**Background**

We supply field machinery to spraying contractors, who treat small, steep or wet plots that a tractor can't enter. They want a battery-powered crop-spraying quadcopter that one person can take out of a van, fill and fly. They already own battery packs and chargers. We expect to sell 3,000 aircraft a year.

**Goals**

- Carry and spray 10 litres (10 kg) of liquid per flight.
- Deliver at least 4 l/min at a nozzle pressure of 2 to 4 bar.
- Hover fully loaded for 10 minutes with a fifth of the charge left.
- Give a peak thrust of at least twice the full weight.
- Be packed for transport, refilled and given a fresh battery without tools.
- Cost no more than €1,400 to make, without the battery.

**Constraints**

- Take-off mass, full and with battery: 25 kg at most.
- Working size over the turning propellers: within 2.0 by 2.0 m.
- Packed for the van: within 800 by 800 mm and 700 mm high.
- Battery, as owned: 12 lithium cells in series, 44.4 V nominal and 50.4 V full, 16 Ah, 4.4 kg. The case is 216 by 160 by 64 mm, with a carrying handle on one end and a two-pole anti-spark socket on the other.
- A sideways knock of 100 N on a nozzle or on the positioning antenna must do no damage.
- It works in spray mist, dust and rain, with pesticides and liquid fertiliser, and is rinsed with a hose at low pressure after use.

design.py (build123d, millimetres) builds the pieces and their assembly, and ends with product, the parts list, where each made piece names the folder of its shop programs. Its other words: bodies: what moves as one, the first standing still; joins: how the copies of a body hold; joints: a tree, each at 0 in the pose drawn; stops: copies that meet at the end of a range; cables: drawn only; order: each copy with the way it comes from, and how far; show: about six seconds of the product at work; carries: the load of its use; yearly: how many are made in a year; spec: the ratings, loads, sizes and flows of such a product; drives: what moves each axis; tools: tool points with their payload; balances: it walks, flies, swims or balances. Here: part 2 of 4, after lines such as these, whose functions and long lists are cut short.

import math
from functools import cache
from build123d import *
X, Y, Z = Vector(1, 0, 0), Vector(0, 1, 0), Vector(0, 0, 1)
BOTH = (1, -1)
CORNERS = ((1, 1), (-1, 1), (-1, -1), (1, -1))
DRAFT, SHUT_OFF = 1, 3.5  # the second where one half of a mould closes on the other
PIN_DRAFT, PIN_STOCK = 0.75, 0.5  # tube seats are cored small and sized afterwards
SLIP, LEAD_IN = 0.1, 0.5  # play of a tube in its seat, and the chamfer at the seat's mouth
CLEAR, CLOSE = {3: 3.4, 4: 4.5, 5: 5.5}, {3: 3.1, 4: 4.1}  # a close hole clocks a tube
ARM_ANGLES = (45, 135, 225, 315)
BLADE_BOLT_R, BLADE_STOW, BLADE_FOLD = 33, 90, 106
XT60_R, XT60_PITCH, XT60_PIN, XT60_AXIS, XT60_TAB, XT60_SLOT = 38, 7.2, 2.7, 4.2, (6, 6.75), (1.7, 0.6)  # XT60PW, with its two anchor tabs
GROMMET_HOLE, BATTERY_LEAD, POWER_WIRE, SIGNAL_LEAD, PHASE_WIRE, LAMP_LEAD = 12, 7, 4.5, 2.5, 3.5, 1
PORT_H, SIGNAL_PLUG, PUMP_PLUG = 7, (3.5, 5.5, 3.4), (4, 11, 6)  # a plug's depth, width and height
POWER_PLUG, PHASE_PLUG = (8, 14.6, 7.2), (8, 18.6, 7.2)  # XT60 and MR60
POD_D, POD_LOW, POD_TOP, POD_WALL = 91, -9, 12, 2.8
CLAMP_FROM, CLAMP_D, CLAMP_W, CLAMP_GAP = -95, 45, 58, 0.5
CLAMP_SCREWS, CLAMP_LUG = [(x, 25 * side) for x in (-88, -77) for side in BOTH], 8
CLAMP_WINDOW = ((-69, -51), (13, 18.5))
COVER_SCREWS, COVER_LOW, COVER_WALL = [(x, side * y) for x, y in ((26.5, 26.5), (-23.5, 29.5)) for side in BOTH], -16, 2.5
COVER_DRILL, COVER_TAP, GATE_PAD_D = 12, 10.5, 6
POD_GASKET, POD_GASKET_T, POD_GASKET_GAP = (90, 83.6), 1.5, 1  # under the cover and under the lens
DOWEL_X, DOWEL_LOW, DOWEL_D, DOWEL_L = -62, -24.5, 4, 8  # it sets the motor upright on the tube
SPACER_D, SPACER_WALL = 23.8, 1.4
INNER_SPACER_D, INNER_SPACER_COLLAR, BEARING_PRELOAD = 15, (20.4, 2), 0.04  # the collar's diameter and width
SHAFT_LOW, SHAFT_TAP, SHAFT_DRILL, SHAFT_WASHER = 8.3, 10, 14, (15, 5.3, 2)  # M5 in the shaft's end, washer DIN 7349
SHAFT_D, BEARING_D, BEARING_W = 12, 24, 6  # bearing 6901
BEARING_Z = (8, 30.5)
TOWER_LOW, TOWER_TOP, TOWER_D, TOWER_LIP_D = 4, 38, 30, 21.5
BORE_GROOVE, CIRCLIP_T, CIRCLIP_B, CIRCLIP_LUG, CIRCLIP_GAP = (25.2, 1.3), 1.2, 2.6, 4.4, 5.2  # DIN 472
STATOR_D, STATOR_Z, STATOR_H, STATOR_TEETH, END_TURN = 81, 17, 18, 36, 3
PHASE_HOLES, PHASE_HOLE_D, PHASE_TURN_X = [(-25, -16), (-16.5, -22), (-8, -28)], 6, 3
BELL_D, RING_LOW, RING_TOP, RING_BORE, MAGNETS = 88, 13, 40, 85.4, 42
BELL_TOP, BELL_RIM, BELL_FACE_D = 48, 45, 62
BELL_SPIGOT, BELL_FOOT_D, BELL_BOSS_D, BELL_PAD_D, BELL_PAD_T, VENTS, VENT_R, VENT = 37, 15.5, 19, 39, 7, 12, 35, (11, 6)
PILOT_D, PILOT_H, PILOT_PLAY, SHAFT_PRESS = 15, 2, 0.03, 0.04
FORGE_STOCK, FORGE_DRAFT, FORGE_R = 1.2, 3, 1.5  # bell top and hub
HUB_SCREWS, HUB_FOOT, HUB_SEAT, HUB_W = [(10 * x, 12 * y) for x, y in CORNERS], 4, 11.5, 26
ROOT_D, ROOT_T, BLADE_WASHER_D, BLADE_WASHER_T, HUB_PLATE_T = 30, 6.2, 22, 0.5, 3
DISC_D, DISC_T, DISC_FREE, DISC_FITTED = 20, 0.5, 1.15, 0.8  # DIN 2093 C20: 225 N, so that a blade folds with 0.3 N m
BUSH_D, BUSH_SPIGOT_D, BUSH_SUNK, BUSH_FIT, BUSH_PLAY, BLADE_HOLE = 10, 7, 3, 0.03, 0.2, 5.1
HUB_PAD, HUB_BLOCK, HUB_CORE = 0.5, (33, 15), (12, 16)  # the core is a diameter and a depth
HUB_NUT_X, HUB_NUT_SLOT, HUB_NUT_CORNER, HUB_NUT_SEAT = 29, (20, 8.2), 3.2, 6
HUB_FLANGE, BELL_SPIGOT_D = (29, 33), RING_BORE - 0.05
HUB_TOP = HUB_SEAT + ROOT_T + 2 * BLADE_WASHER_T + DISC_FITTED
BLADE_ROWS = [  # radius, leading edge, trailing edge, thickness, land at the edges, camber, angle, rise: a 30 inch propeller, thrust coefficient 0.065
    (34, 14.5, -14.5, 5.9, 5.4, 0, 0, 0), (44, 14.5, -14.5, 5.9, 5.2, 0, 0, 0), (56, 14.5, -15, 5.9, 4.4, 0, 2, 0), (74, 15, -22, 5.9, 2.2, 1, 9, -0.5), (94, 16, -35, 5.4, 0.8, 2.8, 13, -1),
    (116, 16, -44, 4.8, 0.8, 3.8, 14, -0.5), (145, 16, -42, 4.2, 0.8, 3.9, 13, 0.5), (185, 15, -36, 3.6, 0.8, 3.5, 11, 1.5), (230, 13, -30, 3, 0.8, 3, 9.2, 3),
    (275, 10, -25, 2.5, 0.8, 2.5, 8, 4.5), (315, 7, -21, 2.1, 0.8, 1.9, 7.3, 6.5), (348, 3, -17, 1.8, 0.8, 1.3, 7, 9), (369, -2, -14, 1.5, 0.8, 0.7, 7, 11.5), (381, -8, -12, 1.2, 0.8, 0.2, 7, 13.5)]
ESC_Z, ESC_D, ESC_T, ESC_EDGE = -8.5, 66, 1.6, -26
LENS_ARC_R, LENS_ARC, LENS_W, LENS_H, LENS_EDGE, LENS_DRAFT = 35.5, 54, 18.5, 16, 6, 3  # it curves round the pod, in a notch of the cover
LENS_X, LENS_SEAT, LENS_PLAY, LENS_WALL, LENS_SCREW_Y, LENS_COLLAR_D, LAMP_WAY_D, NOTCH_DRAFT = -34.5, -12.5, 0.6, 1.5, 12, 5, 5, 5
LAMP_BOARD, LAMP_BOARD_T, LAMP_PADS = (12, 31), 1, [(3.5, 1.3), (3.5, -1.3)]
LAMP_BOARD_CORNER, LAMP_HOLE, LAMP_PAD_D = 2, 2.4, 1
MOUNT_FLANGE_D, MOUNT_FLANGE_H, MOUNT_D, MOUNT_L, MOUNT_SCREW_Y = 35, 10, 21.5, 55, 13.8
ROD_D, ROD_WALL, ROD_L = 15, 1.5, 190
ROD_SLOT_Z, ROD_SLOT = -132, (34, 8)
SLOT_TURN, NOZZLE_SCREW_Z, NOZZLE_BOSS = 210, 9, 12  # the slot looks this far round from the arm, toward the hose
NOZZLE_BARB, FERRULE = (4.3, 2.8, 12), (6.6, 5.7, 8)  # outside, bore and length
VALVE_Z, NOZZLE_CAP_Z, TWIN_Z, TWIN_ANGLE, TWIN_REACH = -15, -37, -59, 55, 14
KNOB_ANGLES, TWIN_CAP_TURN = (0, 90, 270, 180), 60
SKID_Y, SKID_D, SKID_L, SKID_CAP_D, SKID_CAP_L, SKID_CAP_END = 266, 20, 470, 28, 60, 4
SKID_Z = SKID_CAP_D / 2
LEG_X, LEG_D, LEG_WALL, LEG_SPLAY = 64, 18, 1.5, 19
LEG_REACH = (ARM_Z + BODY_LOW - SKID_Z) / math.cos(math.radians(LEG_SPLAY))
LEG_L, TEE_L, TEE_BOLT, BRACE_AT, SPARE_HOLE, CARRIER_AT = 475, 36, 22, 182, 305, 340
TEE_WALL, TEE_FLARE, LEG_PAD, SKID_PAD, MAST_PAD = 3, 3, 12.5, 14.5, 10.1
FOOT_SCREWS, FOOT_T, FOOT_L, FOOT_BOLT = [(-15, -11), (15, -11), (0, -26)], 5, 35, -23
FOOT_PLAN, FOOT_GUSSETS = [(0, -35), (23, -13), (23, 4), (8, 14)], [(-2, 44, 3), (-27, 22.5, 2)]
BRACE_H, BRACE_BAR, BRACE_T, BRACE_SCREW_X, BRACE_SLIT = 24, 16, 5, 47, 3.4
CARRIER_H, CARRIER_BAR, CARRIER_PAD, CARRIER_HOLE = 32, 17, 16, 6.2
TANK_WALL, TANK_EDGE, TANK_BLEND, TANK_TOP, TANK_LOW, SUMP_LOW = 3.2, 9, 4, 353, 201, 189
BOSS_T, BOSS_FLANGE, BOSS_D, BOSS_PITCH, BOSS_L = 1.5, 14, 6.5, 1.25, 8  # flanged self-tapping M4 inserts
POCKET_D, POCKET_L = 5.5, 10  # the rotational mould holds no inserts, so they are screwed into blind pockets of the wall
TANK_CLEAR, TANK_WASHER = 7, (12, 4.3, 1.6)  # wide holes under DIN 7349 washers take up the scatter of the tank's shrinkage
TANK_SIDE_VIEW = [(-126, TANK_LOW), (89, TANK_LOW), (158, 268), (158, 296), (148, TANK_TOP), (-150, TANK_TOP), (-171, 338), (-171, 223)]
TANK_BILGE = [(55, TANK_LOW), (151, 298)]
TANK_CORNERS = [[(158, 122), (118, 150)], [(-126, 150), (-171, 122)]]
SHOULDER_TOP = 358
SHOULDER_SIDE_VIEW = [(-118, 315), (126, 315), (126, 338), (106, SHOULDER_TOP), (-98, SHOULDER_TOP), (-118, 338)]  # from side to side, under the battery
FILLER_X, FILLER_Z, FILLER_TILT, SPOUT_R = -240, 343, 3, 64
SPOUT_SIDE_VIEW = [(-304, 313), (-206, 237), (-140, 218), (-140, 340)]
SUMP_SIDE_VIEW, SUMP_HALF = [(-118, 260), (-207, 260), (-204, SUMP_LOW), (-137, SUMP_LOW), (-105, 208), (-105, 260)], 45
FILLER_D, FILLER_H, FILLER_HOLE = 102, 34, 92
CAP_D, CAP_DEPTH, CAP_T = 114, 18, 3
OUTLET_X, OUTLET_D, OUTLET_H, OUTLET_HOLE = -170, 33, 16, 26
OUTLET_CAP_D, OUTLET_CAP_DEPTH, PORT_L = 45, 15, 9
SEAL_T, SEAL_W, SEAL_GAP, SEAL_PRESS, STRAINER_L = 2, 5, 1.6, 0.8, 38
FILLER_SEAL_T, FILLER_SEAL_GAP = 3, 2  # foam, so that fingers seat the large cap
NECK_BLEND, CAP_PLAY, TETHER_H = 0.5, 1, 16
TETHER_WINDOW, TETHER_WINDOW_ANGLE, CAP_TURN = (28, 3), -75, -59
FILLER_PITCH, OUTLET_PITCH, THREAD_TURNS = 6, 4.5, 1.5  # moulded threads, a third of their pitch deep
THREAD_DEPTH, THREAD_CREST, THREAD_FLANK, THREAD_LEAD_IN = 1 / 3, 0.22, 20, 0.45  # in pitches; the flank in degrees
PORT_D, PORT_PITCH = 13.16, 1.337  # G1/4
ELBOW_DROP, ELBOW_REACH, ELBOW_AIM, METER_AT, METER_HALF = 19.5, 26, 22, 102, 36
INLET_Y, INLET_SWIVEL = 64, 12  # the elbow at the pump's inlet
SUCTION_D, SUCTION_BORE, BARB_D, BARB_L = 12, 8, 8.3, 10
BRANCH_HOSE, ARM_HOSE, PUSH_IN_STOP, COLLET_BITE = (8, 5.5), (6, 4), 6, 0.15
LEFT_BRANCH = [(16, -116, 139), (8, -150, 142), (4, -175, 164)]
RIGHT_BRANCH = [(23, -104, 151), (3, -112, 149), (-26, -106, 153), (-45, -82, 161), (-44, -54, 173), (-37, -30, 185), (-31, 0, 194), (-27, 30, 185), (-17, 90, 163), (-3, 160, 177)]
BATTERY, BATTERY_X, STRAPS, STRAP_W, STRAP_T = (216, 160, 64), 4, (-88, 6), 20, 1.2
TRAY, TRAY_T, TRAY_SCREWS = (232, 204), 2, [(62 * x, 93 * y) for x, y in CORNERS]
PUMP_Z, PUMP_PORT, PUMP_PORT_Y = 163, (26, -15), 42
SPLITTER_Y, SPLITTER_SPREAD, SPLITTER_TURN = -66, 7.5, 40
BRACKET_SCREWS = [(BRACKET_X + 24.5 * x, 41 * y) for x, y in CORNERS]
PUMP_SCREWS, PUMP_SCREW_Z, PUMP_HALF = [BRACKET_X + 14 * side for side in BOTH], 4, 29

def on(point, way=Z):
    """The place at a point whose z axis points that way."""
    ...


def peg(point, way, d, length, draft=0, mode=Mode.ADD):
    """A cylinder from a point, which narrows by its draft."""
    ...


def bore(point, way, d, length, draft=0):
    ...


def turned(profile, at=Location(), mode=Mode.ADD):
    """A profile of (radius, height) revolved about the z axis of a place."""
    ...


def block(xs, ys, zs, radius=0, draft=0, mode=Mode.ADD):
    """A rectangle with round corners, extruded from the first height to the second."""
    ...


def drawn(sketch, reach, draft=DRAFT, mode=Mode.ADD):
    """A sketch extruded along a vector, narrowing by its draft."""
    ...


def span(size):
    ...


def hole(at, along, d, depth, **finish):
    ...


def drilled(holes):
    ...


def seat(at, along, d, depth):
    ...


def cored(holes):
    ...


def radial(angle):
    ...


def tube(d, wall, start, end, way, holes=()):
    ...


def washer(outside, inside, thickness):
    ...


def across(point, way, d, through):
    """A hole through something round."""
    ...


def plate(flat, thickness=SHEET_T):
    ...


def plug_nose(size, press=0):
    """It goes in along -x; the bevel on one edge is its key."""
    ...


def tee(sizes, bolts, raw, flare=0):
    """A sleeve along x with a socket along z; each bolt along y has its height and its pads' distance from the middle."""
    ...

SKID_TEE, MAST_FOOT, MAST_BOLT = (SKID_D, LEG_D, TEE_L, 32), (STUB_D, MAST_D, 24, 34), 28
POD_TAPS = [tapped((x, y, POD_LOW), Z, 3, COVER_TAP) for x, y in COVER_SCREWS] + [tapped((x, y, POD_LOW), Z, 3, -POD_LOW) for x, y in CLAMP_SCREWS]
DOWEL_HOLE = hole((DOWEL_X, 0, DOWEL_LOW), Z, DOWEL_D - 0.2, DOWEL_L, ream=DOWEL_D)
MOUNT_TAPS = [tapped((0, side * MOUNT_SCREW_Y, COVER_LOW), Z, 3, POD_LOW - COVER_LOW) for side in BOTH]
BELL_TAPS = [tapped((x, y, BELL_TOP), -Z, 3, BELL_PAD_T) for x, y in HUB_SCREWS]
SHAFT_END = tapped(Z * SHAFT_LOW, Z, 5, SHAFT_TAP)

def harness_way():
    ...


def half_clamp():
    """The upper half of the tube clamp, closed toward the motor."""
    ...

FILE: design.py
@cache
def make_pod_base(raw=False):
    r, deck, stock = POD_D / 2, POD_TOP - POD_WALL, 0.5 if raw else 0
    saddle, way, lip = half_clamp().mirror(Plane.XY), harness_way(), BEARING_Z[1] + BEARING_W
    with BuildPart() as base:
        add(saddle)
        for x, y in CLAMP_SCREWS:
            peg((x, y, -CLAMP_LUG), -Z, 6.2, -POD_LOW - CLAMP_LUG, 2)
        peg((DOWEL_X, 0, -21), -Z, 9, -21 - DOWEL_LOW, 3)
        bore(Z * POD_LOW, -Z, POD_D - 0.4, 20, -1.5)
        with BuildSketch(Plane.XY.offset(-CLAMP_GAP), mode=Mode.PRIVATE) as webs:  # the band sweeps into the clamp
            with BuildLine():
                sweep_in = RadiusArc((-72, 28), (-29, 34.5), -60)
                Polyline(sweep_in @ 1, (-29, 21), (-72, 21), sweep_in @ 0)
            make_face()
            mirror(about=Plane.XZ)
        drawn(webs.sketch, -Z * 4, 2)
        turned([(0, POD_LOW), (r - 0.3, POD_LOW), (r, -CLAMP_GAP), (r - 0.35, POD_TOP), (0, POD_TOP)])
        turned([(15.5, POD_LOW), (r - POD_WALL + 0.3, POD_LOW), (r - POD_WALL - 0.4, deck - 1), (r - POD_WALL - 1.4, deck), (15.8, deck), (15.5, TOWER_LOW), (0, TOWER_LOW), (0, POD_LOW)], mode=Mode.SUBTRACT)
        turned([(0, POD_TOP), (16.8, POD_TOP), (16.5, STATOR_Z), (TOWER_D / 2 + 1.6 * stock, STATOR_Z), (TOWER_D / 2 + 0.6 * stock, TOWER_TOP), (0, TOWER_TOP)])
        for x, y in COVER_SCREWS:
            peg((x, y, POD_LOW), Z, 6.6, deck - POD_LOW, -1.5)
        with BuildSketch(Plane.XY.offset(deck), mode=Mode.PRIVATE) as bridges:  # from each boss to the band
            with Locations(*[Rot(0, 0, math.degrees(math.atan2(y, x))) * Pos(r - 4.4, 0) for x, y in COVER_SCREWS]):
                Rectangle(6.2, 5)
        drawn(bridges.sketch, Z * (POD_LOW - deck), 1.5)
        for x, y in PHASE_HOLES:
            bore((x, y, deck), Z, PHASE_HOLE_D, POD_WALL, 3)
        add(way, mode=Mode.SUBTRACT)
        if raw:
            turned([(0, TOWER_LOW), (BEARING_D / 2 - 0.25, TOWER_LOW), (BEARING_D / 2 - 1, lip - stock), (0, lip - stock)], mode=Mode.SUBTRACT)
        else:
            turned([(0, TOWER_LOW), (BEARING_D / 2 + 0.5, TOWER_LOW), (BEARING_D / 2, TOWER_LOW + 0.5), (BEARING_D / 2, lip), (0, lip)], mode=Mode.SUBTRACT)
            bore(Z * BEARING_Z[0], -Z, *BORE_GROOVE)
            drilled(POD_TAPS + [DOWEL_HOLE])
            for x, y in COVER_SCREWS:
                bore((x, y, POD_LOW), Z, 2.5, COVER_DRILL)
        bore(Z * (lip - 1), Z, TOWER_LIP_D, 4, 3)
    return base.part


@cache
def make_clamp_cap():
    half, way = half_clamp(), harness_way()
    with BuildPart() as cap:
        add(half)
        bore((0, 0, 0), Z, POD_D + 0.6, 30, -1.5)
        for x, y in CLAMP_SCREWS:
            bore((x, y, 0), Z, CLEAR[3] + 0.4, CLAMP_LUG, 1.5)
        for side in BOTH:
            block(CLAMP_WINDOW[0], sorted(side * y for y in CLAMP_WINDOW[1]), (CLAMP_D / 2, 0), 1.5, 2, Mode.SUBTRACT)
        add(way, mode=Mode.SUBTRACT)
    return cap.part


def lens_outline(more=0):
    """As seen along the rotor's axis, that much wider all round."""
    with BuildSketch() as plan:
        SlotArc(Edge.make_three_point_arc(*[radial(180 + k * LENS_ARC / 2) * LENS_ARC_R for k in (-1, 0, 1)]), LENS_W + 2 * more)
    return plan.sketch


def lens_notch(more, low, high):
    """The lens's outline, opened outward."""
    half = LENS_W / 2 + more
    with BuildPart() as notch:
        with BuildSketch(Plane.XY.offset(low)):
            with BuildLine():
                out, aside = radial(180 - LENS_ARC / 2), radial(90 - LENS_ARC / 2)
                back = CenterArc((0, 0), LENS_ARC_R - half, 180, -LENS_ARC / 2)
                end = TangentArc(back @ 1, out * LENS_ARC_R + aside * half, tangent=aside)
                Polyline(end @ 1, end @ 1 + out * LENS_W, (-POD_D, 0))
                mirror(about=Plane.XZ)
            make_face()
        extrude(amount=high - low, dir=Z)
        draft(notch.faces().filter_by(Plane.XY, reverse=True), Plane.XY.offset(low), NOTCH_DRAFT)
    return notch.part


@cache
def make_pod_cover(raw=False):
    """Its bosses and the collars round the lens screws are the stops that set the squeeze of both gaskets."""
    r, floor, rim = POD_D / 2 - 0.6, COVER_LOW + COVER_WALL, POD_LOW - POD_GASKET_GAP
    with BuildPart() as shelf:  # over the lens
        add(lens_notch(LENS_PLAY + COVER_WALL, floor, rim))
        peg(Z * COVER_LOW, Z, 2 * r - 4, -COVER_LOW, mode=Mode.INTERSECT)
    with BuildPart() as cover:
        turned([(0, COVER_LOW), (r - 2.2, COVER_LOW), (r - 0.3, POD_LOW - 3), (r, rim), (r - 3, rim), (r - 4, floor), (0, floor)])
        add(shelf.part)
        add(lens_notch(LENS_PLAY, COVER_LOW, LENS_SEAT), mode=Mode.SUBTRACT)
        for x, y in COVER_SCREWS:
            peg((x, y, floor), Z, 8, POD_LOW - floor, 3)
            peg((1.04 * x, 1.04 * y, floor), Z, 7.6, rim - floor, 3)  # ties the boss to the rim
            bore((x, y, POD_LOW), -Z, CLEAR[3] + 0.4, POD_LOW - COVER_LOW, 1.5)
        for side in BOTH:
            peg((0, side * MOUNT_SCREW_Y, floor), Z, 7, POD_LOW - floor, 3)
            peg((LENS_X, side * LENS_SCREW_Y, LENS_SEAT), -Z, LENS_COLLAR_D, POD_GASKET_GAP, 3)
            bore((LENS_X, side * LENS_SCREW_Y, rim), -Z, 2.8, COVER_WALL + POD_GASKET_GAP, 2)
        bore((LENS_X + LAMP_PADS[0][0], 0, rim), -Z, LAMP_WAY_D + 1, COVER_WALL, 3)
        peg(Z * COVER_LOW, -Z, GATE_PAD_D, POD_GASKET_GAP, 3)  # the gate's pad lies in the drop rod's bore
        if not raw:
            drilled(MOUNT_TAPS)
    return cover.part


def make_lamp_seal():
    """It is poured round the lamp's leads, and keeps them off the edge of their hole."""
    with BuildPart() as seal:
        peg((LAMP_PADS[0][0], 0, -POD_GASKET_GAP - COVER_WALL), Z, LAMP_WAY_D + 1, COVER_WALL, 3)
        for pad in LAMP_PADS:
            bore((*pad, 0), -Z, LAMP_LEAD, POD_GASKET_GAP + COVER_WALL)
    return seal.part


def make_cover_gasket():
    return washer(*POD_GASKET, POD_GASKET_T)


ESC_TOP = ESC_Z + ESC_T
POD_SOCKETS = {"Controller plug": (Pos(ESC_EDGE, 0, ESC_TOP + XT60_AXIS) * Rot(0, 0, 180), POWER_PLUG), "Throttle plug": (Pos(ESC_EDGE, 0, ESC_TOP + 11) * Rot(0, 0, 180), SIGNAL_PLUG),
               "Phase plug": (Pos(PHASE_TURN_X - PHASE_PLUG[0], -PHASE_HOLES[1][1], ESC_TOP + XT60_AXIS), PHASE_PLUG)}


@cache
def make_motor_controller():
    """Board, transistor block on its heat pad, capacitors, and keyed sockets for supply, throttle and motor."""
    with BuildPart() as esc:
        peg(Z * ESC_Z, Z, ESC_D, ESC_T)
        split(bisect_by=Plane.YZ.offset(ESC_EDGE))
        block((-16, 28), span(18), (COVER_LOW + COVER_WALL, ESC_Z))
        for side in BOTH:
            peg((-8, side * 4.5, ESC_TOP + 3.8), X, 8, 20)
        for place, size in POD_SOCKETS.values():
            with Locations(place):
                Box(size[0] + 4, size[1] + 1.4, size[2] + 2.2, align=(Align.MAX, Align.CENTER, Align.CENTER))
            add(place * plug_nose(size), mode=Mode.SUBTRACT)
    return esc.part


@cache
def make_stator():
    with BuildPart() as stator:
        with BuildSketch(Plane.XY.offset(STATOR_Z)):
            Circle(STATOR_D / 2)
            with PolarLocations(STATOR_D / 2, STATOR_TEETH):
                Rectangle(4, 2, mode=Mode.SUBTRACT)
            with PolarLocations(22, 6):
                Circle(4.5, mode=Mode.SUBTRACT)
            Circle(TOWER_D / 2 + 0.025, mode=Mode.SUBTRACT)
        extrude(amount=STATOR_H)
        with BuildSketch(Plane.XY.offset(STATOR_Z - END_TURN)):
            with PolarLocations(33.5, STATOR_TEETH, 180 / STATOR_TEETH):
                Rectangle(9, 4.4)
        extrude(amount=STATOR_H + 2 * END_TURN)
    return stator.part


@cache
def make_magnet_ring():
    with BuildPart() as ring:
        turned([(RING_BORE / 2, RING_LOW), (BELL_D / 2, RING_LOW), (BELL_D / 2, RING_TOP), (RING_BORE / 2, RING_TOP)])
        with BuildSketch(Plane.XY.offset(STATOR_Z)):
            with PolarLocations(STATOR_D / 2 + 1.5, MAGNETS, 180 / MAGNETS):
                Rectangle(2, 5)
        extrude(amount=STATOR_H)
    return ring.part


BELL_FOOT, BELL_PARTING = BEARING_Z[1] + BEARING_W, RING_TOP + 2
BELL_CROWN = [(0, BELL_TOP), (BELL_FACE_D / 2, BELL_TOP), (BELL_D / 2, BELL_RIM), (BELL_D / 2, RING_TOP)]  # the turned faces, as radius and height
BELL_REGISTER = [(BELL_SPIGOT_D / 2, RING_TOP), (BELL_SPIGOT_D / 2, BELL_SPIGOT + LEAD_IN), (BELL_SPIGOT_D / 2 - LEAD_IN, BELL_SPIGOT)]


@cache
def make_bell_top(raw=False):
    """Forged, then turned all over but for the hollow above the stator."""
    r, spigot, stock, pad, web = BELL_D / 2, BELL_SPIGOT_D / 2, FORGE_STOCK, BELL_TOP - BELL_PAD_T, BELL_TOP - 3
    forging = [(0, BELL_FOOT - stock, 0), (BELL_FOOT_D / 2 - stock, BELL_FOOT - stock, FORGE_R), (BELL_BOSS_D / 2, BELL_FOOT + (BELL_BOSS_D - BELL_FOOT_D) / 2, FORGE_R), (BELL_BOSS_D / 2 + 0.3, pad, 2),
               (BELL_PAD_D / 2, pad, 2), (BELL_PAD_D / 2 + 3, web, 3), (30, web, 3), (spigot - 3, BELL_RIM - 2.4, 2), (spigot - 2.4, BELL_SPIGOT - stock, 1), (r + stock - 0.2, BELL_SPIGOT - stock, FORGE_R),
               (r + stock + 0.2, BELL_PARTING, 0), (r + stock - 0.1, BELL_RIM + stock, FORGE_R), (BELL_FACE_D / 2, BELL_TOP + stock, 3), (0, BELL_TOP + stock, 0)]  # radius, height, corner radius
    with BuildPart() as bell:
        with BuildSketch(Plane.XZ) as section:
            Polygon(*[corner[:2] for corner in forging], align=None)
            for x, z, radius in forging:
                if radius:
                    fillet(section.vertices().sort_by_distance((x, z, 0))[0], radius)
        revolve(axis=Axis.Z)
        if not raw:
            turned([*BELL_CROWN, *BELL_REGISTER, (BELL_PAD_D / 2, BELL_SPIGOT), (BELL_PAD_D / 2, BELL_FOOT), (0, BELL_FOOT)], mode=Mode.INTERSECT)
            with BuildSketch(Plane.XY.offset(BELL_TOP)), PolarLocations(VENT_R, VENTS):  # the air comes in under the magnet ring and is flung out here
                SlotOverall(*VENT, rotation=90)
            extrude(amount=-BELL_PAD_T, mode=Mode.SUBTRACT)
            bore(Z * BELL_TOP, -Z, SHAFT_D + 2 * LEAD_IN, 2, 45)
            bore(Z * BELL_FOOT, Z, SHAFT_D, BELL_TOP - BELL_FOOT)
            drilled(BELL_TAPS)
    return bell.part


@cache
def make_rotor_shaft():
    """Its head centres the hub. A screw in its foot takes the thrust and clamps both inner rings against the bell."""
    r, tight, pilot, foot, top = SHAFT_D / 2, (SHAFT_D + SHAFT_PRESS) / 2, (PILOT_D - PILOT_PLAY) / 2, BELL_FOOT, BELL_TOP + PILOT_H
    with BuildPart() as shaft:
        turned([(0, SHAFT_LOW), (r - 0.6, SHAFT_LOW), (r, SHAFT_LOW + 0.6), (r, foot + 0.5), (tight, foot + 1), (tight, BELL_TOP), (pilot, BELL_TOP), (pilot, top), (0, top)])
        bore(Z * SHAFT_LOW, Z, SHAFT_END["d"], SHAFT_DRILL)
        drilled([SHAFT_END])
    return shaft.part


SPACER_L, INNER_RING_Z = BEARING_Z[1] - BEARING_Z[0] - BEARING_W, BEARING_Z[0] + BEARING_PRELOAD


@cache
def make_bearing_spacer():
    return tube(SPACER_D, SPACER_WALL, 0, SPACER_L, Z)


@cache
def make_inner_spacer():
    """It backs the upper inner ring while the shaft is pressed in; its collar keeps it in line inside the outer spacer."""
    collar_d, collar_w = INNER_SPACER_COLLAR
    with BuildPart() as spacer:
        peg((0, 0, 0), Z, INNER_SPACER_D, SPACER_L - BEARING_PRELOAD)
        peg(Z * collar_w, Z, collar_d, collar_w)
        bore((0, 0, 0), Z, SHAFT_D + SLIP, SPACER_L)
    return spacer.part


@cache
def bearing_ring(inside, outside):
    return tube(outside, (outside - inside) / 2, 0, BEARING_W, Z)


@cache
def make_bore_circlip():
    r = BORE_GROOVE[0] / 2
    with BuildPart() as ring:
        with BuildSketch():
            Circle(r)
            Circle(r - CIRCLIP_B, mode=Mode.SUBTRACT)
            with PolarLocations(r, 2, 243, 108):
                SlotOverall(2 * CIRCLIP_LUG, 4)
            with PolarLocations(r - CIRCLIP_LUG + 2, 2, 243, 108):
                Circle(1, mode=Mode.SUBTRACT)  # for the pliers
            Circle(r, mode=Mode.INTERSECT)
            Rectangle(CIRCLIP_GAP, 2 * r, align=(Align.CENTER, Align.MAX), mode=Mode.SUBTRACT)
        extrude(amount=CIRCLIP_T)
    return ring.part


HUB_SIDE = [(BLADE_BOLT_R + HUB_W / 2, HUB_W / 2, 12), (BLADE_BOLT_R - 8, HUB_W / 2, 10), (16, 8.5, 10)]  # x, y, corner radius
HUB_OUTLINE = [(sx * x, sy * y, r) for sx, sy in CORNERS for x, y, r in HUB_SIDE[::sx * sy]]
HUB_PLATE_HOLES = [hole((side * BLADE_BOLT_R, 0, HUB_PLATE_T), -Z, BUSH_SPIGOT_D - 0.2, HUB_PLATE_T, ream=BUSH_SPIGOT_D) for side in BOTH]
BUSH_L, BUSH_SPIGOT_L = BUSH_SUNK + HUB_TOP - HUB_SEAT, HUB_PLATE_T - 0.2


def hub_form(height, lean=0):
    """The outline that hub and plate share."""
    with BuildPart() as form:
        with BuildSketch() as plan:
            Polygon(*[corner[:2] for corner in HUB_OUTLINE], align=None)
            for x, y, r in HUB_OUTLINE:
                fillet(plan.vertices().sort_by_distance((x, y, 0))[0], r)
        extrude(amount=height)
        if lean:
            draft(form.faces().filter_by(Plane.XY, reverse=True), Plane.XY, lean)
    return form.part


@cache
def make_propeller_hub(raw=False):
    """A forged beam of full depth from blade to blade; with the plate on the two bushes it closes a frame round the roots."""
    stock, top = FORGE_STOCK if raw else 0, HUB_SEAT - HUB_PAD
    beam = hub_form(top + FORGE_STOCK, FORGE_DRAFT)
    with BuildPart() as hub:
        add(Pos(0, 0, -FORGE_STOCK) * beam)
        block(span(HUB_FLANGE[0]), span(HUB_FLANGE[1]), (-FORGE_STOCK, HUB_FOOT), 4.5, FORGE_DRAFT)
        block(span(HUB_BLOCK[0]), span(HUB_BLOCK[1]), (top, HUB_TOP + stock), 7, FORGE_DRAFT)
        for side in BOTH:
            peg((side * BLADE_BOLT_R, 0, top), Z, BLADE_WASHER_D, HUB_PAD + stock, FORGE_DRAFT)
        if not raw:
            split(bisect_by=Plane.XY)
            with BuildSketch(), GridLocations(2 * HUB_NUT_X, 0, 2, 1):  # each holds a nut by its flats
                RectangleRounded(*HUB_NUT_SLOT, HUB_NUT_CORNER)
            extrude(amount=HUB_NUT_SEAT, mode=Mode.SUBTRACT)
            for root in (X * side * BLADE_BOLT_R for side in BOTH):
                bore(root + Z * HUB_SEAT, -Z, BUSH_D, BUSH_SUNK)
                bore(root + Z * HUB_SEAT, -Z, BUSH_D + 0.6, 1, 45)
                bore(root, Z, CLEAR[5], HUB_SEAT)
            for x, y in HUB_SCREWS:
                bore((x, y, 0), Z, CLEAR[3], HUB_FOOT)
            bore((0, 0, 0), Z, *HUB_CORE)
            bore((0, 0, 0), Z, PILOT_D, PILOT_H + 0.3)
            bore((0, 0, 0), Z, PILOT_D + 0.6, 1, 45)
    return hub.part


@cache
def make_hub_plate():
    blank = hub_form(HUB_PLATE_T)
    with BuildPart() as tie:
        add(blank)
        drilled(HUB_PLATE_HOLES)
    return tie.part


def aerofoil(hand, radius, lead, trail, thick, land, camber, angle, rise):
    """A cambered section with a land at both edges."""
    stations = ((0, 0, 0), (0.08, 0.55, 0.35), (0.2, 0.9, 0.72), (0.36, 1, 0.98), (0.6, 0.8, 0.92), (0.8, 0.46, 0.58), (1, 0, 0))  # shares of chord, thickness and camber
    skins = []
    for side in BOTH:
        points = []
        for s, full, arch in stations:
            y = lead + s * (trail - lead)
            z = rise + y * math.tan(math.radians(angle)) + arch * camber + side * (land + full * (thick - land)) / 2
            points.append(Vector(radius - BLADE_BOLT_R, hand * y, z))
        skins.append(Edge.make_spline(points, parameters=[s for s, *_ in stations]))
    upper, lower = skins
    return Face(Wire([upper, Edge.make_line(upper @ 1, lower @ 1), lower, Edge.make_line(lower @ 0, upper @ 0)]))


def blade(hand):
    # Blades are paired to 0.1 g, and each bell and propeller is balanced before it is fitted
    with BuildPart() as wing:
        loft([aerofoil(hand, *row) for row in BLADE_ROWS])
        turned([(0, -ROOT_T / 2), (ROOT_D / 2 - 0.1, -ROOT_T / 2), (ROOT_D / 2, 0), (ROOT_D / 2 - 0.1, ROOT_T / 2), (0, ROOT_T / 2)], Rot(0, 0, 180))
        Cylinder((BUSH_D + BUSH_PLAY) / 2, ROOT_T, mode=Mode.SUBTRACT)
    return wing.part


@cache
def make_blade_ccw():
    return blade(1)


@cache
def make_blade_cw():
    return blade(-1)


def make_blade_spring():
    """It is drawn unloaded; the plate presses it down to its fitted height."""
    eye = (BUSH_D + BUSH_PLAY) / 2
    with BuildPart() as disc:
        turned([(DISC_D / 2, 0), (DISC_D / 2, DISC_T), (eye, DISC_FREE), (eye, DISC_FREE - DISC_T)])
    return disc.part


@cache
def make_blade_bush():
    """The bolt clamps it between hub and plate, and its two ends pass the blade's pull, 1.8 kN at full speed, into both."""
    with BuildPart() as bush:
        peg((0, 0, 0), Z, BUSH_D - BUSH_FIT, BUSH_L)
        peg(Z * BUSH_L, Z, BUSH_SPIGOT_D - BUSH_FIT, BUSH_SPIGOT_L)
        chamfer(bush.edges().sort_by(Axis.Z)[-1], 0.3)
        bore((0, 0, 0), Z, BLADE_HOLE, BUSH_L + BUSH_SPIGOT_L)
    return bush.part


def lens_form(inset):
    with BuildPart() as form:
        drawn(Pos(-LENS_X, 0) * lens_outline(-inset), Z * (LENS_H - inset), LENS_DRAFT)
        fillet(form.faces().sort_by(Axis.Z)[-1].edges(), LENS_EDGE - inset)
    return form.part


@cache
def make_lens():
    """Its rim lies on z = 0 and it stands up; it is fitted upside down. The inside is frosted."""
    outside, inside = lens_form(0), lens_form(LENS_WALL)
    with BuildPart() as lens:
        add(outside)
        add(inside, mode=Mode.SUBTRACT)
        for side in BOTH:
            foot = Vector(0, side * LENS_SCREW_Y, LAMP_BOARD_T)
            peg(foot, Z, 4.6, LENS_H - LAMP_BOARD_T - 1, -DRAFT)
            bore(foot, Z, 1.75, 7.5)
    return lens.part


LENS_GASKET_HOLES = [((0, side * LENS_SCREW_Y), LENS_COLLAR_D + 0.4) for side in BOTH] + [((LAMP_PADS[0][0], 0), LAMP_WAY_D)]


def make_lens_gasket():
    with BuildSketch() as flat:
        add(Pos(-LENS_X, 0) * lens_outline())
        for spot, d in LENS_GASKET_HOLES:
            with Locations(spot):
                Circle(d / 2, mode=Mode.SUBTRACT)
    return plate(flat.sketch, POD_GASKET_T)


@cache
def make_lamp_board():
    with BuildSketch() as flat:
        Rectangle(*LAMP_BOARD)
        chamfer(flat.vertices(), LAMP_BOARD_CORNER)
        with GridLocations(0, 2 * LENS_SCREW_Y, 1, 2):
            Circle(LAMP_HOLE / 2, mode=Mode.SUBTRACT)
        with Locations(*LAMP_PADS):
            Circle(LAMP_PAD_D / 2, mode=Mode.SUBTRACT)
    return plate(flat.sketch, LAMP_BOARD_T)


# Drop rods and nozzles

ROD_SEAT = hole(-Z * MOUNT_L, Z, ROD_D + SLIP, MOUNT_L, countersink=ROD_D + 2 * LEAD_IN)
ROD_HOLES = [across(Z * (NOZZLE_SCREW_Z - ROD_L), radial(-SLOT_TURN - a), CLOSE[3], ROD_D) for a in ARM_ANGLES[:2]]  # the nozzle's screw enters one of the four


@cache
def make_rod_mount(raw=False):
    with BuildPart() as pocket:
        turned([(10.3, 0), (15, 0), (14.7, 2.8 - MOUNT_FLANGE_H), (10.6, 2.8 - MOUNT_FLANGE_H)])
        for side in BOTH:
            bore(Y * side * MOUNT_SCREW_Y, -Z, 7.6, MOUNT_FLANGE_H, -2)
    with BuildPart() as mount:
        peg((0, 0, 0), -Z, MOUNT_FLANGE_D, MOUNT_FLANGE_H, DRAFT)
        peg(-Z * MOUNT_FLANGE_H, -Z, MOUNT_D, MOUNT_L - MOUNT_FLANGE_H, PIN_DRAFT)
        add(pocket.part, mode=Mode.SUBTRACT)
        for side in BOTH:
            bore(Y * side * MOUNT_SCREW_Y, -Z, CLEAR[3] + 0.3, MOUNT_FLANGE_H, DRAFT)
        if raw:
            cored([hole((0, 0, 0), -Z, ROD_SEAT["d"], MOUNT_L)])
        else:
            drilled([ROD_SEAT])
    return mount.part


@cache
def make_drop_rod():
    length = tube(ROD_D, ROD_WALL, -ROD_L, 0, Z, ROD_HOLES)
    with BuildPart() as rod:
        add(length)
        with BuildSketch(Plane.YZ):  # the hose comes in here
            with Locations((0, ROD_SLOT_Z)):
                SlotOverall(*ROD_SLOT, rotation=90)
        extrude(amount=-ROD_D, mode=Mode.SUBTRACT)
    return rod.part


def knurled_nut(point, way, d, length, ribs=8):
    place = on(point, way)
    peg(point, way, d - 3, length)
    for k in range(ribs):
        peg((place * Pos(radial(k * 360 / ribs + 22.5) * (d / 2 - 2))).position, way, 4, length)

@cache
def nozzle_body(twin):
    """Rod socket round a hose barb, anti-drip valve with its knob toward +x, and one outlet or two."""
    with BuildPart() as body:
        turned([(0, 15), (9.5, 15), (9.5, -2), (7, -4), (7, TWIN_Z if twin else NOZZLE_CAP_Z), (0, TWIN_Z if twin else NOZZLE_CAP_Z)])
        peg(Z * NOZZLE_SCREW_Z, -X, 7, NOZZLE_BOSS)
        peg((-8, 0, VALVE_Z), X, 16, 46)
        knurled_nut((9, 0, VALVE_Z), X, 30, 15)
        if twin:
            knurled_nut(Z * -31, -Z, 29, 13)
            with Locations(Z * TWIN_Z):
                Sphere(9)
        for place in nozzle_outlets(twin):
            turned([(0, 0), (6.5, 0), (6.5, TWIN_REACH if twin else 1), (0, TWIN_REACH if twin else 1)], place)
            turned([(0, 0), (6, 0), (6, -12), (0, -12)], place)
        for place in nozzle_outlets(twin):
            turned([(0, TWIN_REACH), (1.8, TWIN_REACH), (1.8, -12), (0, -12)], place, Mode.SUBTRACT)
        bore((0, 0, 0), Z, ROD_D + SLIP, 15)
        bore(Z * NOZZLE_SCREW_Z, -X, 3, NOZZLE_BOSS)
        d, way, length = NOZZLE_BARB
        teeth = [point for z in (3, 6, 9) for point in ((ARM_HOSE[1] / 2, z), (d / 2 + 0.1, z))]
        turned([(0, 0), (d / 2, 0), *teeth, (d / 2 - 0.3, length), (0, length)])
        bore(Z * length, -Z, way, length + 3)
        bore(-Z * 3, -Z, 4, -1 - TWIN_Z if twin else 27)
    return body.part


def nozzle_outlets(twin):
    if twin:
        return [Pos(0, 0, TWIN_Z) * Rot(side * TWIN_ANGLE, 0, 0) * Pos(0, 0, -TWIN_REACH) * Rot(0, 0, TWIN_CAP_TURN) for side in BOTH]
    return [Pos(0, 0, NOZZLE_CAP_Z) * Rot(0, 0, 90)]


@cache
def make_nozzle_cap():
    with BuildPart() as cap:
        turned([(0, 0), (12, 0), (14.5, -3), (14.5, -13), (11, -15), (10, -22), (0, -22)])
        with BuildSketch(Plane.XZ):
            Polygon((-14, -4), (-18, -10), (-18, -21), (18, -21), (18, -10), (14, -4), align=None)
        extrude(amount=2, both=True)
        bore((0, 0, 0), -Z, 12, 15)
        bore((0, 0, 0), -Z, 10, 22)
    return cap.part


@cache
def make_nozzle_tip():
    with BuildPart() as tip:
        turned([(1.8, -12), (6, -12), (6, -15), (5, -15), (5, -26), (3, -29), (0.6, -29), (0.6, -26), (1.8, -25)])
        block(span(12), span(1.4), (-29, -27.5), mode=Mode.SUBTRACT)
    return tip.part


# Landing gear

LEG_HOLES = [across(Z * z, -Y, CLEAR[3], LEG_D) for z in (TEE_BOLT, SPARE_HOLE, LEG_REACH + FOOT_BOLT)] + [across(Z * CARRIER_AT, -Y, CARRIER_HOLE, LEG_D)]
SKID_HOLES = [across(X * side * LEG_X, -Y, CLEAR[3], SKID_D) for side in BOTH]
FOOT_FACE = Plane(Rot(-LEG_SPLAY, 0, 0))  # the body's underside, as a leg socket sees it
FOOT_SEAT = seat(-Z * FOOT_L, Z, LEG_D + SLIP, FOOT_L + 5)
FOOT_HOLES = [hole(FOOT_FACE.from_local_coords((x, y, 0)), -FOOT_FACE.z_dir, CLEAR[3], FOOT_T) for x, y in FOOT_SCREWS] + [across(Z * FOOT_BOLT, -Y, CLEAR[3], 2 * LEG_PAD + 0.2)]


def leg_seats(height, play):
    return [hole((side * LEG_X, 0, height / 2), -Z, LEG_D + play, height) for side in BOTH]


def leg_pins(height, play):
    return [seat((x * LEG_X, 0, z * height / 2), -Z * z, LEG_D + play, height / 2) for x, z in CORNERS]


CARRIER_SEATS, CARRIER_PINS = leg_seats(CARRIER_H, SLIP), leg_pins(CARRIER_H, SLIP)
BRACE_HOLES = leg_seats(BRACE_H, 0) + [across(X * side * BRACE_SCREW_X, -Y, CLEAR[3], 2 * BRACE_T) for side in BOTH]


@cache
def make_leg():
    return tube(LEG_D, LEG_WALL, SKID_D / 2, SKID_D / 2 + LEG_L, Z, LEG_HOLES)


@cache
def make_skid():
    return tube(SKID_D, LEG_WALL, *span(SKID_L), X, SKID_HOLES)


@cache
def make_skid_tee(raw=False):
    return tee(SKID_TEE, [(0, SKID_PAD), (TEE_BOLT, LEG_PAD)], raw, TEE_FLARE)


SKID_CAP_PIN = hole((0, 0, 0), Z, SKID_D + PIN_STOCK, SKID_CAP_L - SKID_CAP_END)  # it narrows, and so grips the skid


@cache
def make_skid_cap():
    r = SKID_CAP_D / 2
    grooves = [point for z in (30, 44) for point in ((r, z - 2), (r - 1.2, z - 1), (r - 1.2, z + 1), (r, z + 2))]
    with BuildPart() as cap:
        turned([(0, 0), (r - 2.5, 0), (r, 12), *grooves, (r, SKID_CAP_L), (0, SKID_CAP_L)])
        fillet(cap.faces().sort_by(Axis.Z)[-1].edges(), 5)
        cored([SKID_CAP_PIN])
    return cap.part


@cache
def make_leg_socket(raw=False):
    with BuildPart() as socket:
        with BuildSketch(Plane.XY.offset(12), mode=Mode.PRIVATE) as flange:
            Polygon(*FOOT_PLAN, *[(-x, y) for x, y in FOOT_PLAN[:0:-1]], align=None)
            fillet(flange.vertices(), 5)
        drawn(flange.sketch, -Z * 24)
        split(bisect_by=FOOT_FACE.offset(-FOOT_T))
        loft([Face.make_rect(wide, thick, Plane((0, 0.5, z))) for z, wide, thick in FOOT_GUSSETS])
        taper = math.tan(math.radians(PIN_DRAFT))
        peg(Z * 8, -Z, LEG_D + 2 * TEE_WALL + 2 * (8 - FOOT_BOLT) * taper, FOOT_L + 8, PIN_DRAFT)
        block(span(7.5), span(2 * LEG_PAD + 2 * (8 - FOOT_BOLT) * taper), (8, FOOT_BOLT - 5), draft=PIN_DRAFT)  # flats for the bolt
        split(bisect_by=FOOT_FACE, keep=Keep.BOTTOM)
        cored([FOOT_SEAT])
        if not raw:
            drilled(FOOT_HOLES + [FOOT_SEAT])
    return socket.part


@cache
def make_leg_brace(raw=False):
    """A slit runs from each collar into the bar, and a bolt draws it shut on the leg."""
    with BuildPart() as brace:
        for z in BOTH:
            block(span(2 * LEG_X), span(2 * BRACE_T), (0, z * BRACE_BAR / 2), draft=DRAFT)
        for x, z in CORNERS:
            peg(X * x * LEG_X, Z * z, LEG_D + 2 * TEE_WALL, BRACE_H / 2, DRAFT)
        for x, z in CORNERS:
            block(sorted((x, x * 25)), span(2 * BRACE_T - 5), (z * BRACE_BAR / 2, z * 1.4), 1.5, 2, Mode.SUBTRACT)
            block(sorted((x * 28, x * LEG_X)), span(BRACE_SLIT), (z * BRACE_H / 2, 0), 1.2, DRAFT, Mode.SUBTRACT)
        cored(leg_pins(BRACE_H, 0))
        if not raw:
            drilled(BRACE_HOLES)
    return brace.part


@cache
def make_tank_carrier(raw=False):
    with BuildPart() as pockets:
        with BuildSketch(Plane.XZ.offset(4), mode=Mode.PRIVATE) as mouths, GridLocations(35, 0, 3, 1):
            RectangleRounded(33, CARRIER_BAR - 5.5, 2.5)
        drawn(mouths.sketch, Y * 7.2, 2)
        fillet(pockets.edges().group_by(Axis.Y)[-1], 1.5)
    with BuildPart() as carrier:
        with BuildSketch(Plane.XZ, mode=Mode.PRIVATE) as bar:
            Rectangle(2 * LEG_X, CARRIER_BAR)
        drawn(bar.sketch, Y * 6, 2)
        drawn(bar.sketch, -Y * 4, 2)
        add(pockets.part, mode=Mode.SUBTRACT)
        for side in BOTH:
            centre = X * side * LEG_X
            peg(centre - Z * CARRIER_H / 2, Z, LEG_D + 2 * TEE_WALL, CARRIER_H)
            for way, pad in ((Y, LEG_PAD), (-Y, CARRIER_PAD)):
                peg(centre + way * LEG_D / 2, way, TANK_WASHER[0] + 1, pad - LEG_D / 2, 3)
                bore(centre + way * pad, -way, CARRIER_HOLE + 0.3, pad - 5, DRAFT)
        cored(CARRIER_PINS)
        if not raw:
            drilled(CARRIER_SEATS)
    return carrier.part


# Tank


def leg_place(x, side):
    """On the skid's axis: z runs up the leg, y points outward."""
    return Pos(x, side * SKID_Y, SKID_Z) * Rot(0, 0, 90 - 90 * side) * Rot(LEG_SPLAY, 0, 0)


FILLER = Pos(FILLER_X, 0, FILLER_Z) * Rot(0, -FILLER_TILT, 0)
OUTLET = Pos(OUTLET_X, 0, SUMP_LOW) * Rot(180, 0, 0)
TANK_BOSSES = ([leg_place(x * LEG_X, side) * on((0, -CARRIER_PAD - BOSS_T, CARRIER_AT), Y) for x, side in CORNERS]
               + [Pos(BATTERY_X + x, y, SHOULDER_TOP) for x, y in TRAY_SCREWS] + [on((x, y, TANK_LOW), -Z) for x, y in BRACKET_SCREWS])
NECKS = ((FILLER, FILLER_D, FILLER_H, FILLER_PITCH, FILLER_HOLE), (OUTLET, OUTLET_D, OUTLET_H, OUTLET_PITCH, OUTLET_HOLE))
TANK_HOLES = [hole((place * Pos(0, 0, height)).position, -place.z_axis.direction, opening, TANK_WALL + 3) for place, _, height, _, opening in NECKS]


def facets(points, u, v):
    """The outward planes through an outline that runs anticlockwise in the view with axes u and v."""
    return [Plane(u * a + v * b, z_dir=u * (d - b) - v * (c - a)) for (a, b), (c, d) in zip(points, points[1:])]


def faceted(planes, inset, spout=False):
    """A convex body behind the planes, with round edges."""
    with BuildPart() as body:
        if spout:
            with BuildSketch():
                with Locations((FILLER_X + 100, 0)):
                    SlotCenterToCenter(200, 2 * (SPOUT_R - TANK_EDGE))
            extrude(amount=400)
        else:
            Box(900, 900, 900)
        for plane in planes:
            split(bisect_by=plane.offset(-TANK_EDGE), keep=Keep.BOTTOM)
        offset(amount=TANK_EDGE - inset, kind=Kind.ARC)
    return body.part


def thread_ridge(d, pitch, mouth, inside=False):
    """The ridge on a neck of that diameter whose mouth is at that height, or the ridge in its cap, which bears on it from below."""
    depth, slope, crest = THREAD_DEPTH * pitch, math.tan(math.radians(THREAD_FLANK)), THREAD_CREST * pitch
    z, tip, root = mouth - (THREAD_LEAD_IN + THREAD_TURNS) * pitch, d / 2 + depth, d / 2 - 0.4
    if inside:
        z, tip, root = z - crest - (depth - CAP_PLAY / 2) * slope, (d + CAP_PLAY) / 2, tip + CAP_PLAY / 2 + 0.4
    foot = crest / 2 + abs(tip - root) * slope
    section = Face(Wire.make_polygon([(root, 0, z - foot), (tip, 0, z - crest / 2), (tip, 0, z + crest / 2), (root, 0, z + foot)]))
    return Solid.sweep(section, Edge.make_helix(pitch, THREAD_TURNS * pitch, d / 2, center=Z * z), is_frenet=True).rotate(Axis.Z, 90)


def neck_form(d, height, inset):
    r, blend = d / 2 - inset, NECK_BLEND + inset
    with BuildPart() as neck:
        turned([(0, -inset - 1), (r + blend + 1, -inset - 1), (r + blend + 1, -inset), (r, -inset), (r, height - inset), (0, height - inset)])
        fillet(neck.edges().filter_by(GeomType.CIRCLE).group_by(Axis.Z)[1].sort_by(SortBy.RADIUS)[0], blend)
    return neck.part


@cache
def tank_form(inset):
    belly, sump, shoulder = (facets(view, X, Z) for view in (TANK_SIDE_VIEW + TANK_SIDE_VIEW[:1], SUMP_SIDE_VIEW, SHOULDER_SIDE_VIEW + SHOULDER_SIDE_VIEW[:1]))
    for side, boss in zip(BOTH, TANK_BOSSES[0:3:2]):
        belly += [Plane(boss)] + facets(TANK_BILGE, Y * side, Z) + [facets(corner, X, Y * side)[0] for corner in TANK_CORNERS]
        sump += facets([(SUMP_HALF - 3, SUMP_LOW), (SUMP_HALF, 260)], Y * side, Z)
        shoulder.append(Plane(boss))
    bodies = [faceted(belly, inset), faceted(facets(SPOUT_SIDE_VIEW, X, Z) + [Plane(FILLER)], inset, spout=True), faceted(sump, inset)]
    raised = [faceted(shoulder, inset)] + [place * neck_form(d, height, inset) for place, d, height, *_ in NECKS]
    with BuildPart() as pocket:
        peg((0, 0, 0), -Z, POCKET_D + 2 * inset, POCKET_L + inset)
        fillet(pocket.edges().sort_by(Axis.Z)[0], 1.5 + inset)
    with BuildPart() as form:
        add(bodies)
        fillet(form.edges().filter_by(lambda edge: edge.length > 0.1), TANK_BLEND + inset)
        add(raised)
        if not inset:
            add([place * thread_ridge(d, pitch, height) for place, d, height, pitch, _ in NECKS])
        with Locations(*TANK_BOSSES):
            add(pocket.part, mode=Mode.SUBTRACT)
    return form.part


def make_tank():
    outside, inside = tank_form(0), tank_form(TANK_WALL)
    with BuildPart() as tank:
        add(outside)
        add(inside, mode=Mode.SUBTRACT)
        drilled(TANK_HOLES)
    return tank.part


@cache
def make_tank_insert():
    with BuildPart() as boss:
        turned([(2, -BOSS_L), (POCKET_D / 2 - 0.2, -BOSS_L), (BOSS_D / 2, 1.5 - BOSS_L), (BOSS_D / 2, 0), (BOSS_FLANGE / 2, 0), (BOSS_FLANGE / 2, BOSS_T), (2, BOSS_T)])
    return boss.part


def screw_cap(d, pitch, outside, depth, flutes, gap, turn=0):
    """The seal's face lies on z = 0, that gap above the neck's mouth, and the fluted skirt hangs below it."""
    r, scoop, wide = outside / 2, outside / 5, d + CAP_PLAY + 2 * THREAD_DEPTH * pitch
    turned([(0, -depth), (r, -depth), (r - 0.35, CAP_T - 1.5), (r - 1.8, CAP_T), (0, CAP_T)])
    for k in range(flutes):
        bore(radial((k + 0.5) * 360 / flutes) * (wide / 2 + 2.1 + scoop) - Z * depth, Z, 2 * scoop, depth + CAP_T, -DRAFT)
    bore(-Z * depth, Z, d + CAP_PLAY, depth)
    bore(-Z * depth, Z, wide, depth - gap)
    add(thread_ridge(d, pitch, -gap, inside=True).rotate(Axis.Z, -turn))


def make_filler_cap():
    with BuildPart() as cap:
        screw_cap(FILLER_D, FILLER_PITCH, CAP_D, CAP_DEPTH, 18, FILLER_SEAL_GAP, CAP_TURN)
        for side in BOTH:  # finger lugs
            lug = sorted((side * 26, side * 46)), span(4)
            for xs, ys in (lug, lug[::-1]):
                block(xs, ys, (CAP_T, CAP_T + 8), 1.5, 4)
        peg(Z * CAP_T, Z, 12, 2, 3)
        bore((0, 0, 0), Z, 6, CAP_T + 2)
    return cap.part


OUTLET_PORT = hole(Z * PORT_L, -Z, 11.8, PORT_L, tap=PORT_D, pitch=PORT_PITCH)


def make_outlet_cap():
    with BuildPart() as cap:
        screw_cap(OUTLET_D, OUTLET_PITCH, OUTLET_CAP_D, OUTLET_CAP_DEPTH, 12, SEAL_GAP)
        peg(Z * CAP_T, Z, 21, PORT_L - CAP_T, 8)
        drilled([OUTLET_PORT])
    return cap.part


def flat_seal(d, thickness):
    return tube(d + CAP_PLAY + SEAL_PRESS, SEAL_W, -thickness, 0, Z)


def make_filler_seal():
    return flat_seal(FILLER_D, FILLER_SEAL_T)


def make_outlet_seal():
    return flat_seal(OUTLET_D, SEAL_T)


def make_vent_valve():
    with BuildPart() as vent:
        turned([(1, -2.5), (2.6, -2.5), (3.6, 0), (3.12, 0), (3.12, CAP_T + 2), (8, CAP_T + 2), (7, CAP_T + 4), (1, CAP_T + 4)])
    return vent.part


def make_tether_ring():
    """It is stretched over the thread, and grips the neck."""
    grip, r = FILLER_D / 2 - 0.2, FILLER_D / 2 + 2
    with BuildPart() as ring:
        turned([(grip + 0.9, 0), (r + 2.4, 0), (r + 2.1, TETHER_H), (grip - 0.1, TETHER_H), (grip + 0.1, 1)])
        block((-r - 8, -r - 1), span(9), (0, 5.5), 2, 2)
        with BuildSketch(Plane.XY.offset(TETHER_H), mode=Mode.PRIVATE) as window, PolarLocations(r, 1, TETHER_WINDOW_ANGLE):
            Rectangle(12, TETHER_WINDOW[0])
        drawn(window.sketch, -Z * TETHER_WINDOW[1], 3, Mode.SUBTRACT)
    return ring.part


def make_tether_eye():
    return tube(19, 3.3, CAP_T, CAP_T + 1.8, Z)


def make_strainer():
    """The outlet seal grips its foot, so it comes out with the cap."""
    r = (OUTLET_D + CAP_PLAY + SEAL_PRESS) / 2 - SEAL_W + 0.4
    with BuildPart() as strainer:
        turned([(r - 1, 0), (r - 0.3, 0), (r, -0.4), (r, -STRAINER_L), (0, -STRAINER_L), (0, 1 - STRAINER_L), (r - 1, 1 - STRAINER_L)])
        for k in range(4):
            with Locations(Pos(0, 0, -STRAINER_L / 2 - 1) * Rot(0, 0, 45 * k + 22.5)):
                Box(OUTLET_D, 6, STRAINER_L - 8, mode=Mode.SUBTRACT)  # windows of 80 mesh gauze
    return strainer.part


def make_outlet_elbow():
    """The hexagon seats on z = 0, the thread points up, the hose goes in from +x."""
    corner = -Z * ELBOW_DROP
    with BuildPart() as elbow:
        with BuildSketch():
            RegularPolygon(7.5, 6, major_radius=False)
        extrude(amount=-5.5)
        peg((0, 0, 0), Z, PORT_D, 7)
        peg(-Z * 5.5, -Z, 17, ELBOW_DROP - 5.5)
        with Locations(corner):
            Sphere(10.5)
        peg(corner, X, 18, ELBOW_REACH - 12)
        bore(Z * 7, -Z, SUCTION_BORE + 0.4, ELBOW_DROP + 9)
        bore(corner, X, SUCTION_BORE, ELBOW_REACH)
        bore(corner + X * 5, X, SUCTION_D - 2 * COLLET_BITE, ELBOW_REACH)
    return elbow.part


METER_SOCKET, PUMP_SOCKET = Pos(0, 18, 5) * Rot(0, 0, 90), Pos(19, 24, 10) * Rot(0, 0, 90)


def make_flow_meter():
    with BuildPart() as meter:
        half = [(BARB_D / 2, METER_HALF), (BARB_D / 2, METER_HALF - BARB_L), (9, METER_HALF - BARB_L), (9, 14), (11, 12)]
        turned([(3, METER_HALF), *half, *[(r, -z) for r, z in half[::-1]], (3, -METER_HALF)], on((0, 0, 0), X))
        peg(-Z * 11, Z, 32, 24)
        block(span(10), (0, 18), (1, 9))
        bore(-X * METER_HALF, X, 6, 2 * METER_HALF)
        add(METER_SOCKET * plug_nose(SIGNAL_PLUG), mode=Mode.SUBTRACT)
    return meter.part


OUTLET_CAP = OUTLET * Pos(0, 0, OUTLET_H + SEAL_GAP)
ELBOW = Pos((OUTLET_CAP * Pos(0, 0, PORT_L)).position) * Rot(0, 0, ELBOW_AIM)
SUCTION = ELBOW * Pos(0, 0, -ELBOW_DROP)
INLET = Pos(PUMP_PORT[0], INLET_Y, PUMP_Z + PUMP_PORT[1]) * Rot(0, -INLET_SWIVEL, 0)


def make_tank_hose():
    return tube(SUCTION_D, (SUCTION_D - SUCTION_BORE) / 2, 5, METER_AT - METER_HALF + BARB_L, X)


def hose(sizes, path):
    with BuildPart() as length:
        with BuildSketch(Plane(path @ 0, z_dir=path % 0)):
            Circle(sizes[0] / 2)
            Circle(sizes[1] / 2, mode=Mode.SUBTRACT)
        sweep(path=path)
    return length.part


def draped(start, lead, between, tail, end, stiffness=None):
    """A path that runs straight along lead and tail, and curves through the points between them."""
    with BuildLine() as path:
        Line(start, start + lead)
        Spline(start + lead, *between, end - tail, tangents=[lead.normalized(), tail.normalized()], tangent_scalars=stiffness)
        Line(end - tail, end)
    return path.wire()


def make_pump_hose():
    start, end = (SUCTION * Pos(METER_AT + METER_HALF - BARB_L, 0, 0)).position, (INLET * Pos(-PUSH_IN_STOP, 0, 0)).position
    return hose((SUCTION_D, SUCTION_BORE), draped(start, radial(ELBOW_AIM) * 12, [], INLET.x_axis.direction * (MAIN_REACH - PUSH_IN_STOP), end))


def make_pump():
    port = Vector(PUMP_PORT[0], 0, PUMP_PORT[1])
    with BuildPart() as pump:
        turned([(0, -50), (23, -50), (26, -47), (26, 2), (0, 2)], on((0, 0, 0), X))
        with BuildSketch(Plane.YZ.offset(2)), Locations((0, -2)):  # diaphragm head
            RectangleRounded(48, 48, 8)
        extrude(amount=37)
        fillet(pump.faces().sort_by(Axis.X)[-1].edges(), 3)
        block((6, 22), span(40), (18, 32), 3)  # driver
        block((38, 59), span(30), (-20, 13), 3)  # pressure valve
        peg((59, 0, -5), X, 10, 5, 10)  # its setting screw
        for y, z in CORNERS:
            peg((39, 18 * y, 15 * z - 2), X, 5, 2)
        peg(port - Y * (PUMP_PORT_Y - BARB_L), Y, 14, 2 * (PUMP_PORT_Y - BARB_L))
        peg(port - Y * PUMP_PORT_Y, Y, BARB_D, 2 * PUMP_PORT_Y)
        for x in PUMP_SCREWS:
            peg((x, -PUMP_HALF, PUMP_SCREW_Z), Y, 10, 2 * PUMP_HALF)
            for side in BOTH:
                bore((x, side * PUMP_HALF, PUMP_SCREW_Z), -Y * side, 4, 9)
        bore(port - Y * PUMP_PORT_Y, Y, 5.5, 2 * PUMP_PORT_Y)
        add(PUMP_SOCKET * plug_nose(PUMP_PLUG), mode=Mode.SUBTRACT)
        turned([(0, -50), (1.5, -50), (1.5, -46.1), (4.03, -46.1), (4.03, -41), (16, -41), (16, -9), (4.03, -9), (4.03, 3), (12, 3), (12, 14.1), (0, 14.1)], on((0, 0, 0), X), Mode.SUBTRACT)
    return pump.part


def make_pump_rotor():
    with BuildPart() as rotor:
        peg(-X * 46, X, 8, 60)
        peg(-X * 40, X, 31, 30)
        peg((5, 1.5, 0), X, 19, 7)  # eccentric
    return rotor.part


def push_in(ports):
    """A push-in fitting: each port is its inner end, its way out, its length and its hose."""
    with BuildPart() as fitting:
        for start, way, length, d in ports:
            r = d / 2 + 3
            turned([(0, 0), (r - 2 - 0.2 * abs(way.Y), 0), (r - 1.5, length - 12.5), (r, length - 12), (r, length - 3), (r - 1.5, length - 3), (r - 1.5, length - 1.5), (r - 0.3, length - 1.5), (r - 0.3, length), (0, length)], on(start, way))
        if len({tuple(port[0]) for port in ports}) > 1:
            (spread, *_), *_, branch = ports[1]
            block(span(2 * spread + branch + 2), span(ports[0][3] + 2), (-5, 3), 3)
            bore((-spread, 0, -1), X, branch - 2.5, 2 * spread)
        for start, way, length, d in ports:
            collet = [(d / 2, length - 7), (d / 2 - COLLET_BITE, length - 7), (d / 2 - COLLET_BITE, length - 2), (d / 2 + 0.3, length)]
            turned([(0, PUSH_IN_STOP), (d / 2, PUSH_IN_STOP), *collet, (0, length)], on(start, way), Mode.SUBTRACT)
            bore(Vector(start) - way, way, d - 2.5 - 0.2 * abs(way.Y), length)
    return fitting.part


UNION_HALF, Y_SPREAD, Y_REACH, MAIN_REACH = 18, 7, 18, 20


@cache
def make_hose_union():
    return push_in([((0, 0, 0), Z * side, UNION_HALF, ARM_HOSE[0]) for side in BOTH])


@cache
def make_y_fitting():
    return push_in([((0, 0, 0), -Z, Y_REACH, BRANCH_HOSE[0])] + [((side * Y_SPREAD, 0, 0), Z, Y_REACH, ARM_HOSE[0]) for side in BOTH])


def make_hose_splitter():
    return push_in([((0, 0, 0), -Z, MAIN_REACH, SUCTION_D)] + [((side * SPLITTER_SPREAD, 0, 0), Z, Y_REACH, BRANCH_HOSE[0]) for side in BOTH])


def make_inlet_elbow():
    elbow = push_in([((0, 0, 0), way, MAIN_REACH, SUCTION_D) for way in (-X, -Y)])
    with BuildPart() as fitting:
        Sphere(SUCTION_D / 2 + 1.3)
        Sphere(SUCTION_D / 2 - 1, mode=Mode.SUBTRACT)
        for way in (-X, -Y):
            bore((0, 0, 0), way, SUCTION_D - 2.5, MAIN_REACH)
        add(elbow)
    return fitting.part


def make_inlet_hose():
    return tube(SUCTION_D, (SUCTION_D - SUCTION_BORE) / 2, PUSH_IN_STOP, INLET_Y - PUMP_PORT_Y + BARB_L, -Y)


UNIONS = [on((497, 462, 410), (-0.1, 0.4, -1)), on((-441, 478, 386), (-0.95, 0.25, -0.2)), on((-474, -426, 396), (-0.35, -0.95, -0.1)), on((442, -478, 413), (0.75, -0.2, -0.6))]
Y_FITTINGS = [Pos(3, side * 184, 243) for side in BOTH]
FEED = Pos(PUMP_PORT[0], SPLITTER_Y, PUMP_Z + PUMP_PORT[1])
SPLITTER = FEED * Rot(90, 0, SPLITTER_TURN)


def make_feed_hose():
    return tube(SUCTION_D, (SUCTION_D - SUCTION_BORE) / 2, PUSH_IN_STOP, -SPLITTER_Y - PUMP_PORT_Y + BARB_L, Y)


def make_feed_clip():
    """A one-ear clip, crimped over each barb of the pump and the flow meter."""
    with BuildPart() as clip:
        peg(-Y * 3, Y, SUCTION_D + 0.8, 6)
        block(span(4), span(6), (-SUCTION_D / 2 - 2.5, 0))
        bore(-Y * 3, Y, SUCTION_D - 0.4, 6)
    return clip.part


def branch_hose(side, between, rise):
    start, end = (SPLITTER * Pos(side * SPLITTER_SPREAD, 0, PUSH_IN_STOP)).position, Y_FITTINGS[side < 0].position - Z * PUSH_IN_STOP
    return hose(BRANCH_HOSE, draped(start, Y * (PUSH_IN_STOP - Y_REACH), between, Z * rise, end, (1, 1)))


def make_left_branch_hose():
    return branch_hose(-1, LEFT_BRANCH, 36)


def make_right_branch_hose():
    """Forward along the pump, then over its motor through the windows of both brackets."""
    return branch_hose(1, RIGHT_BRANCH, 14)
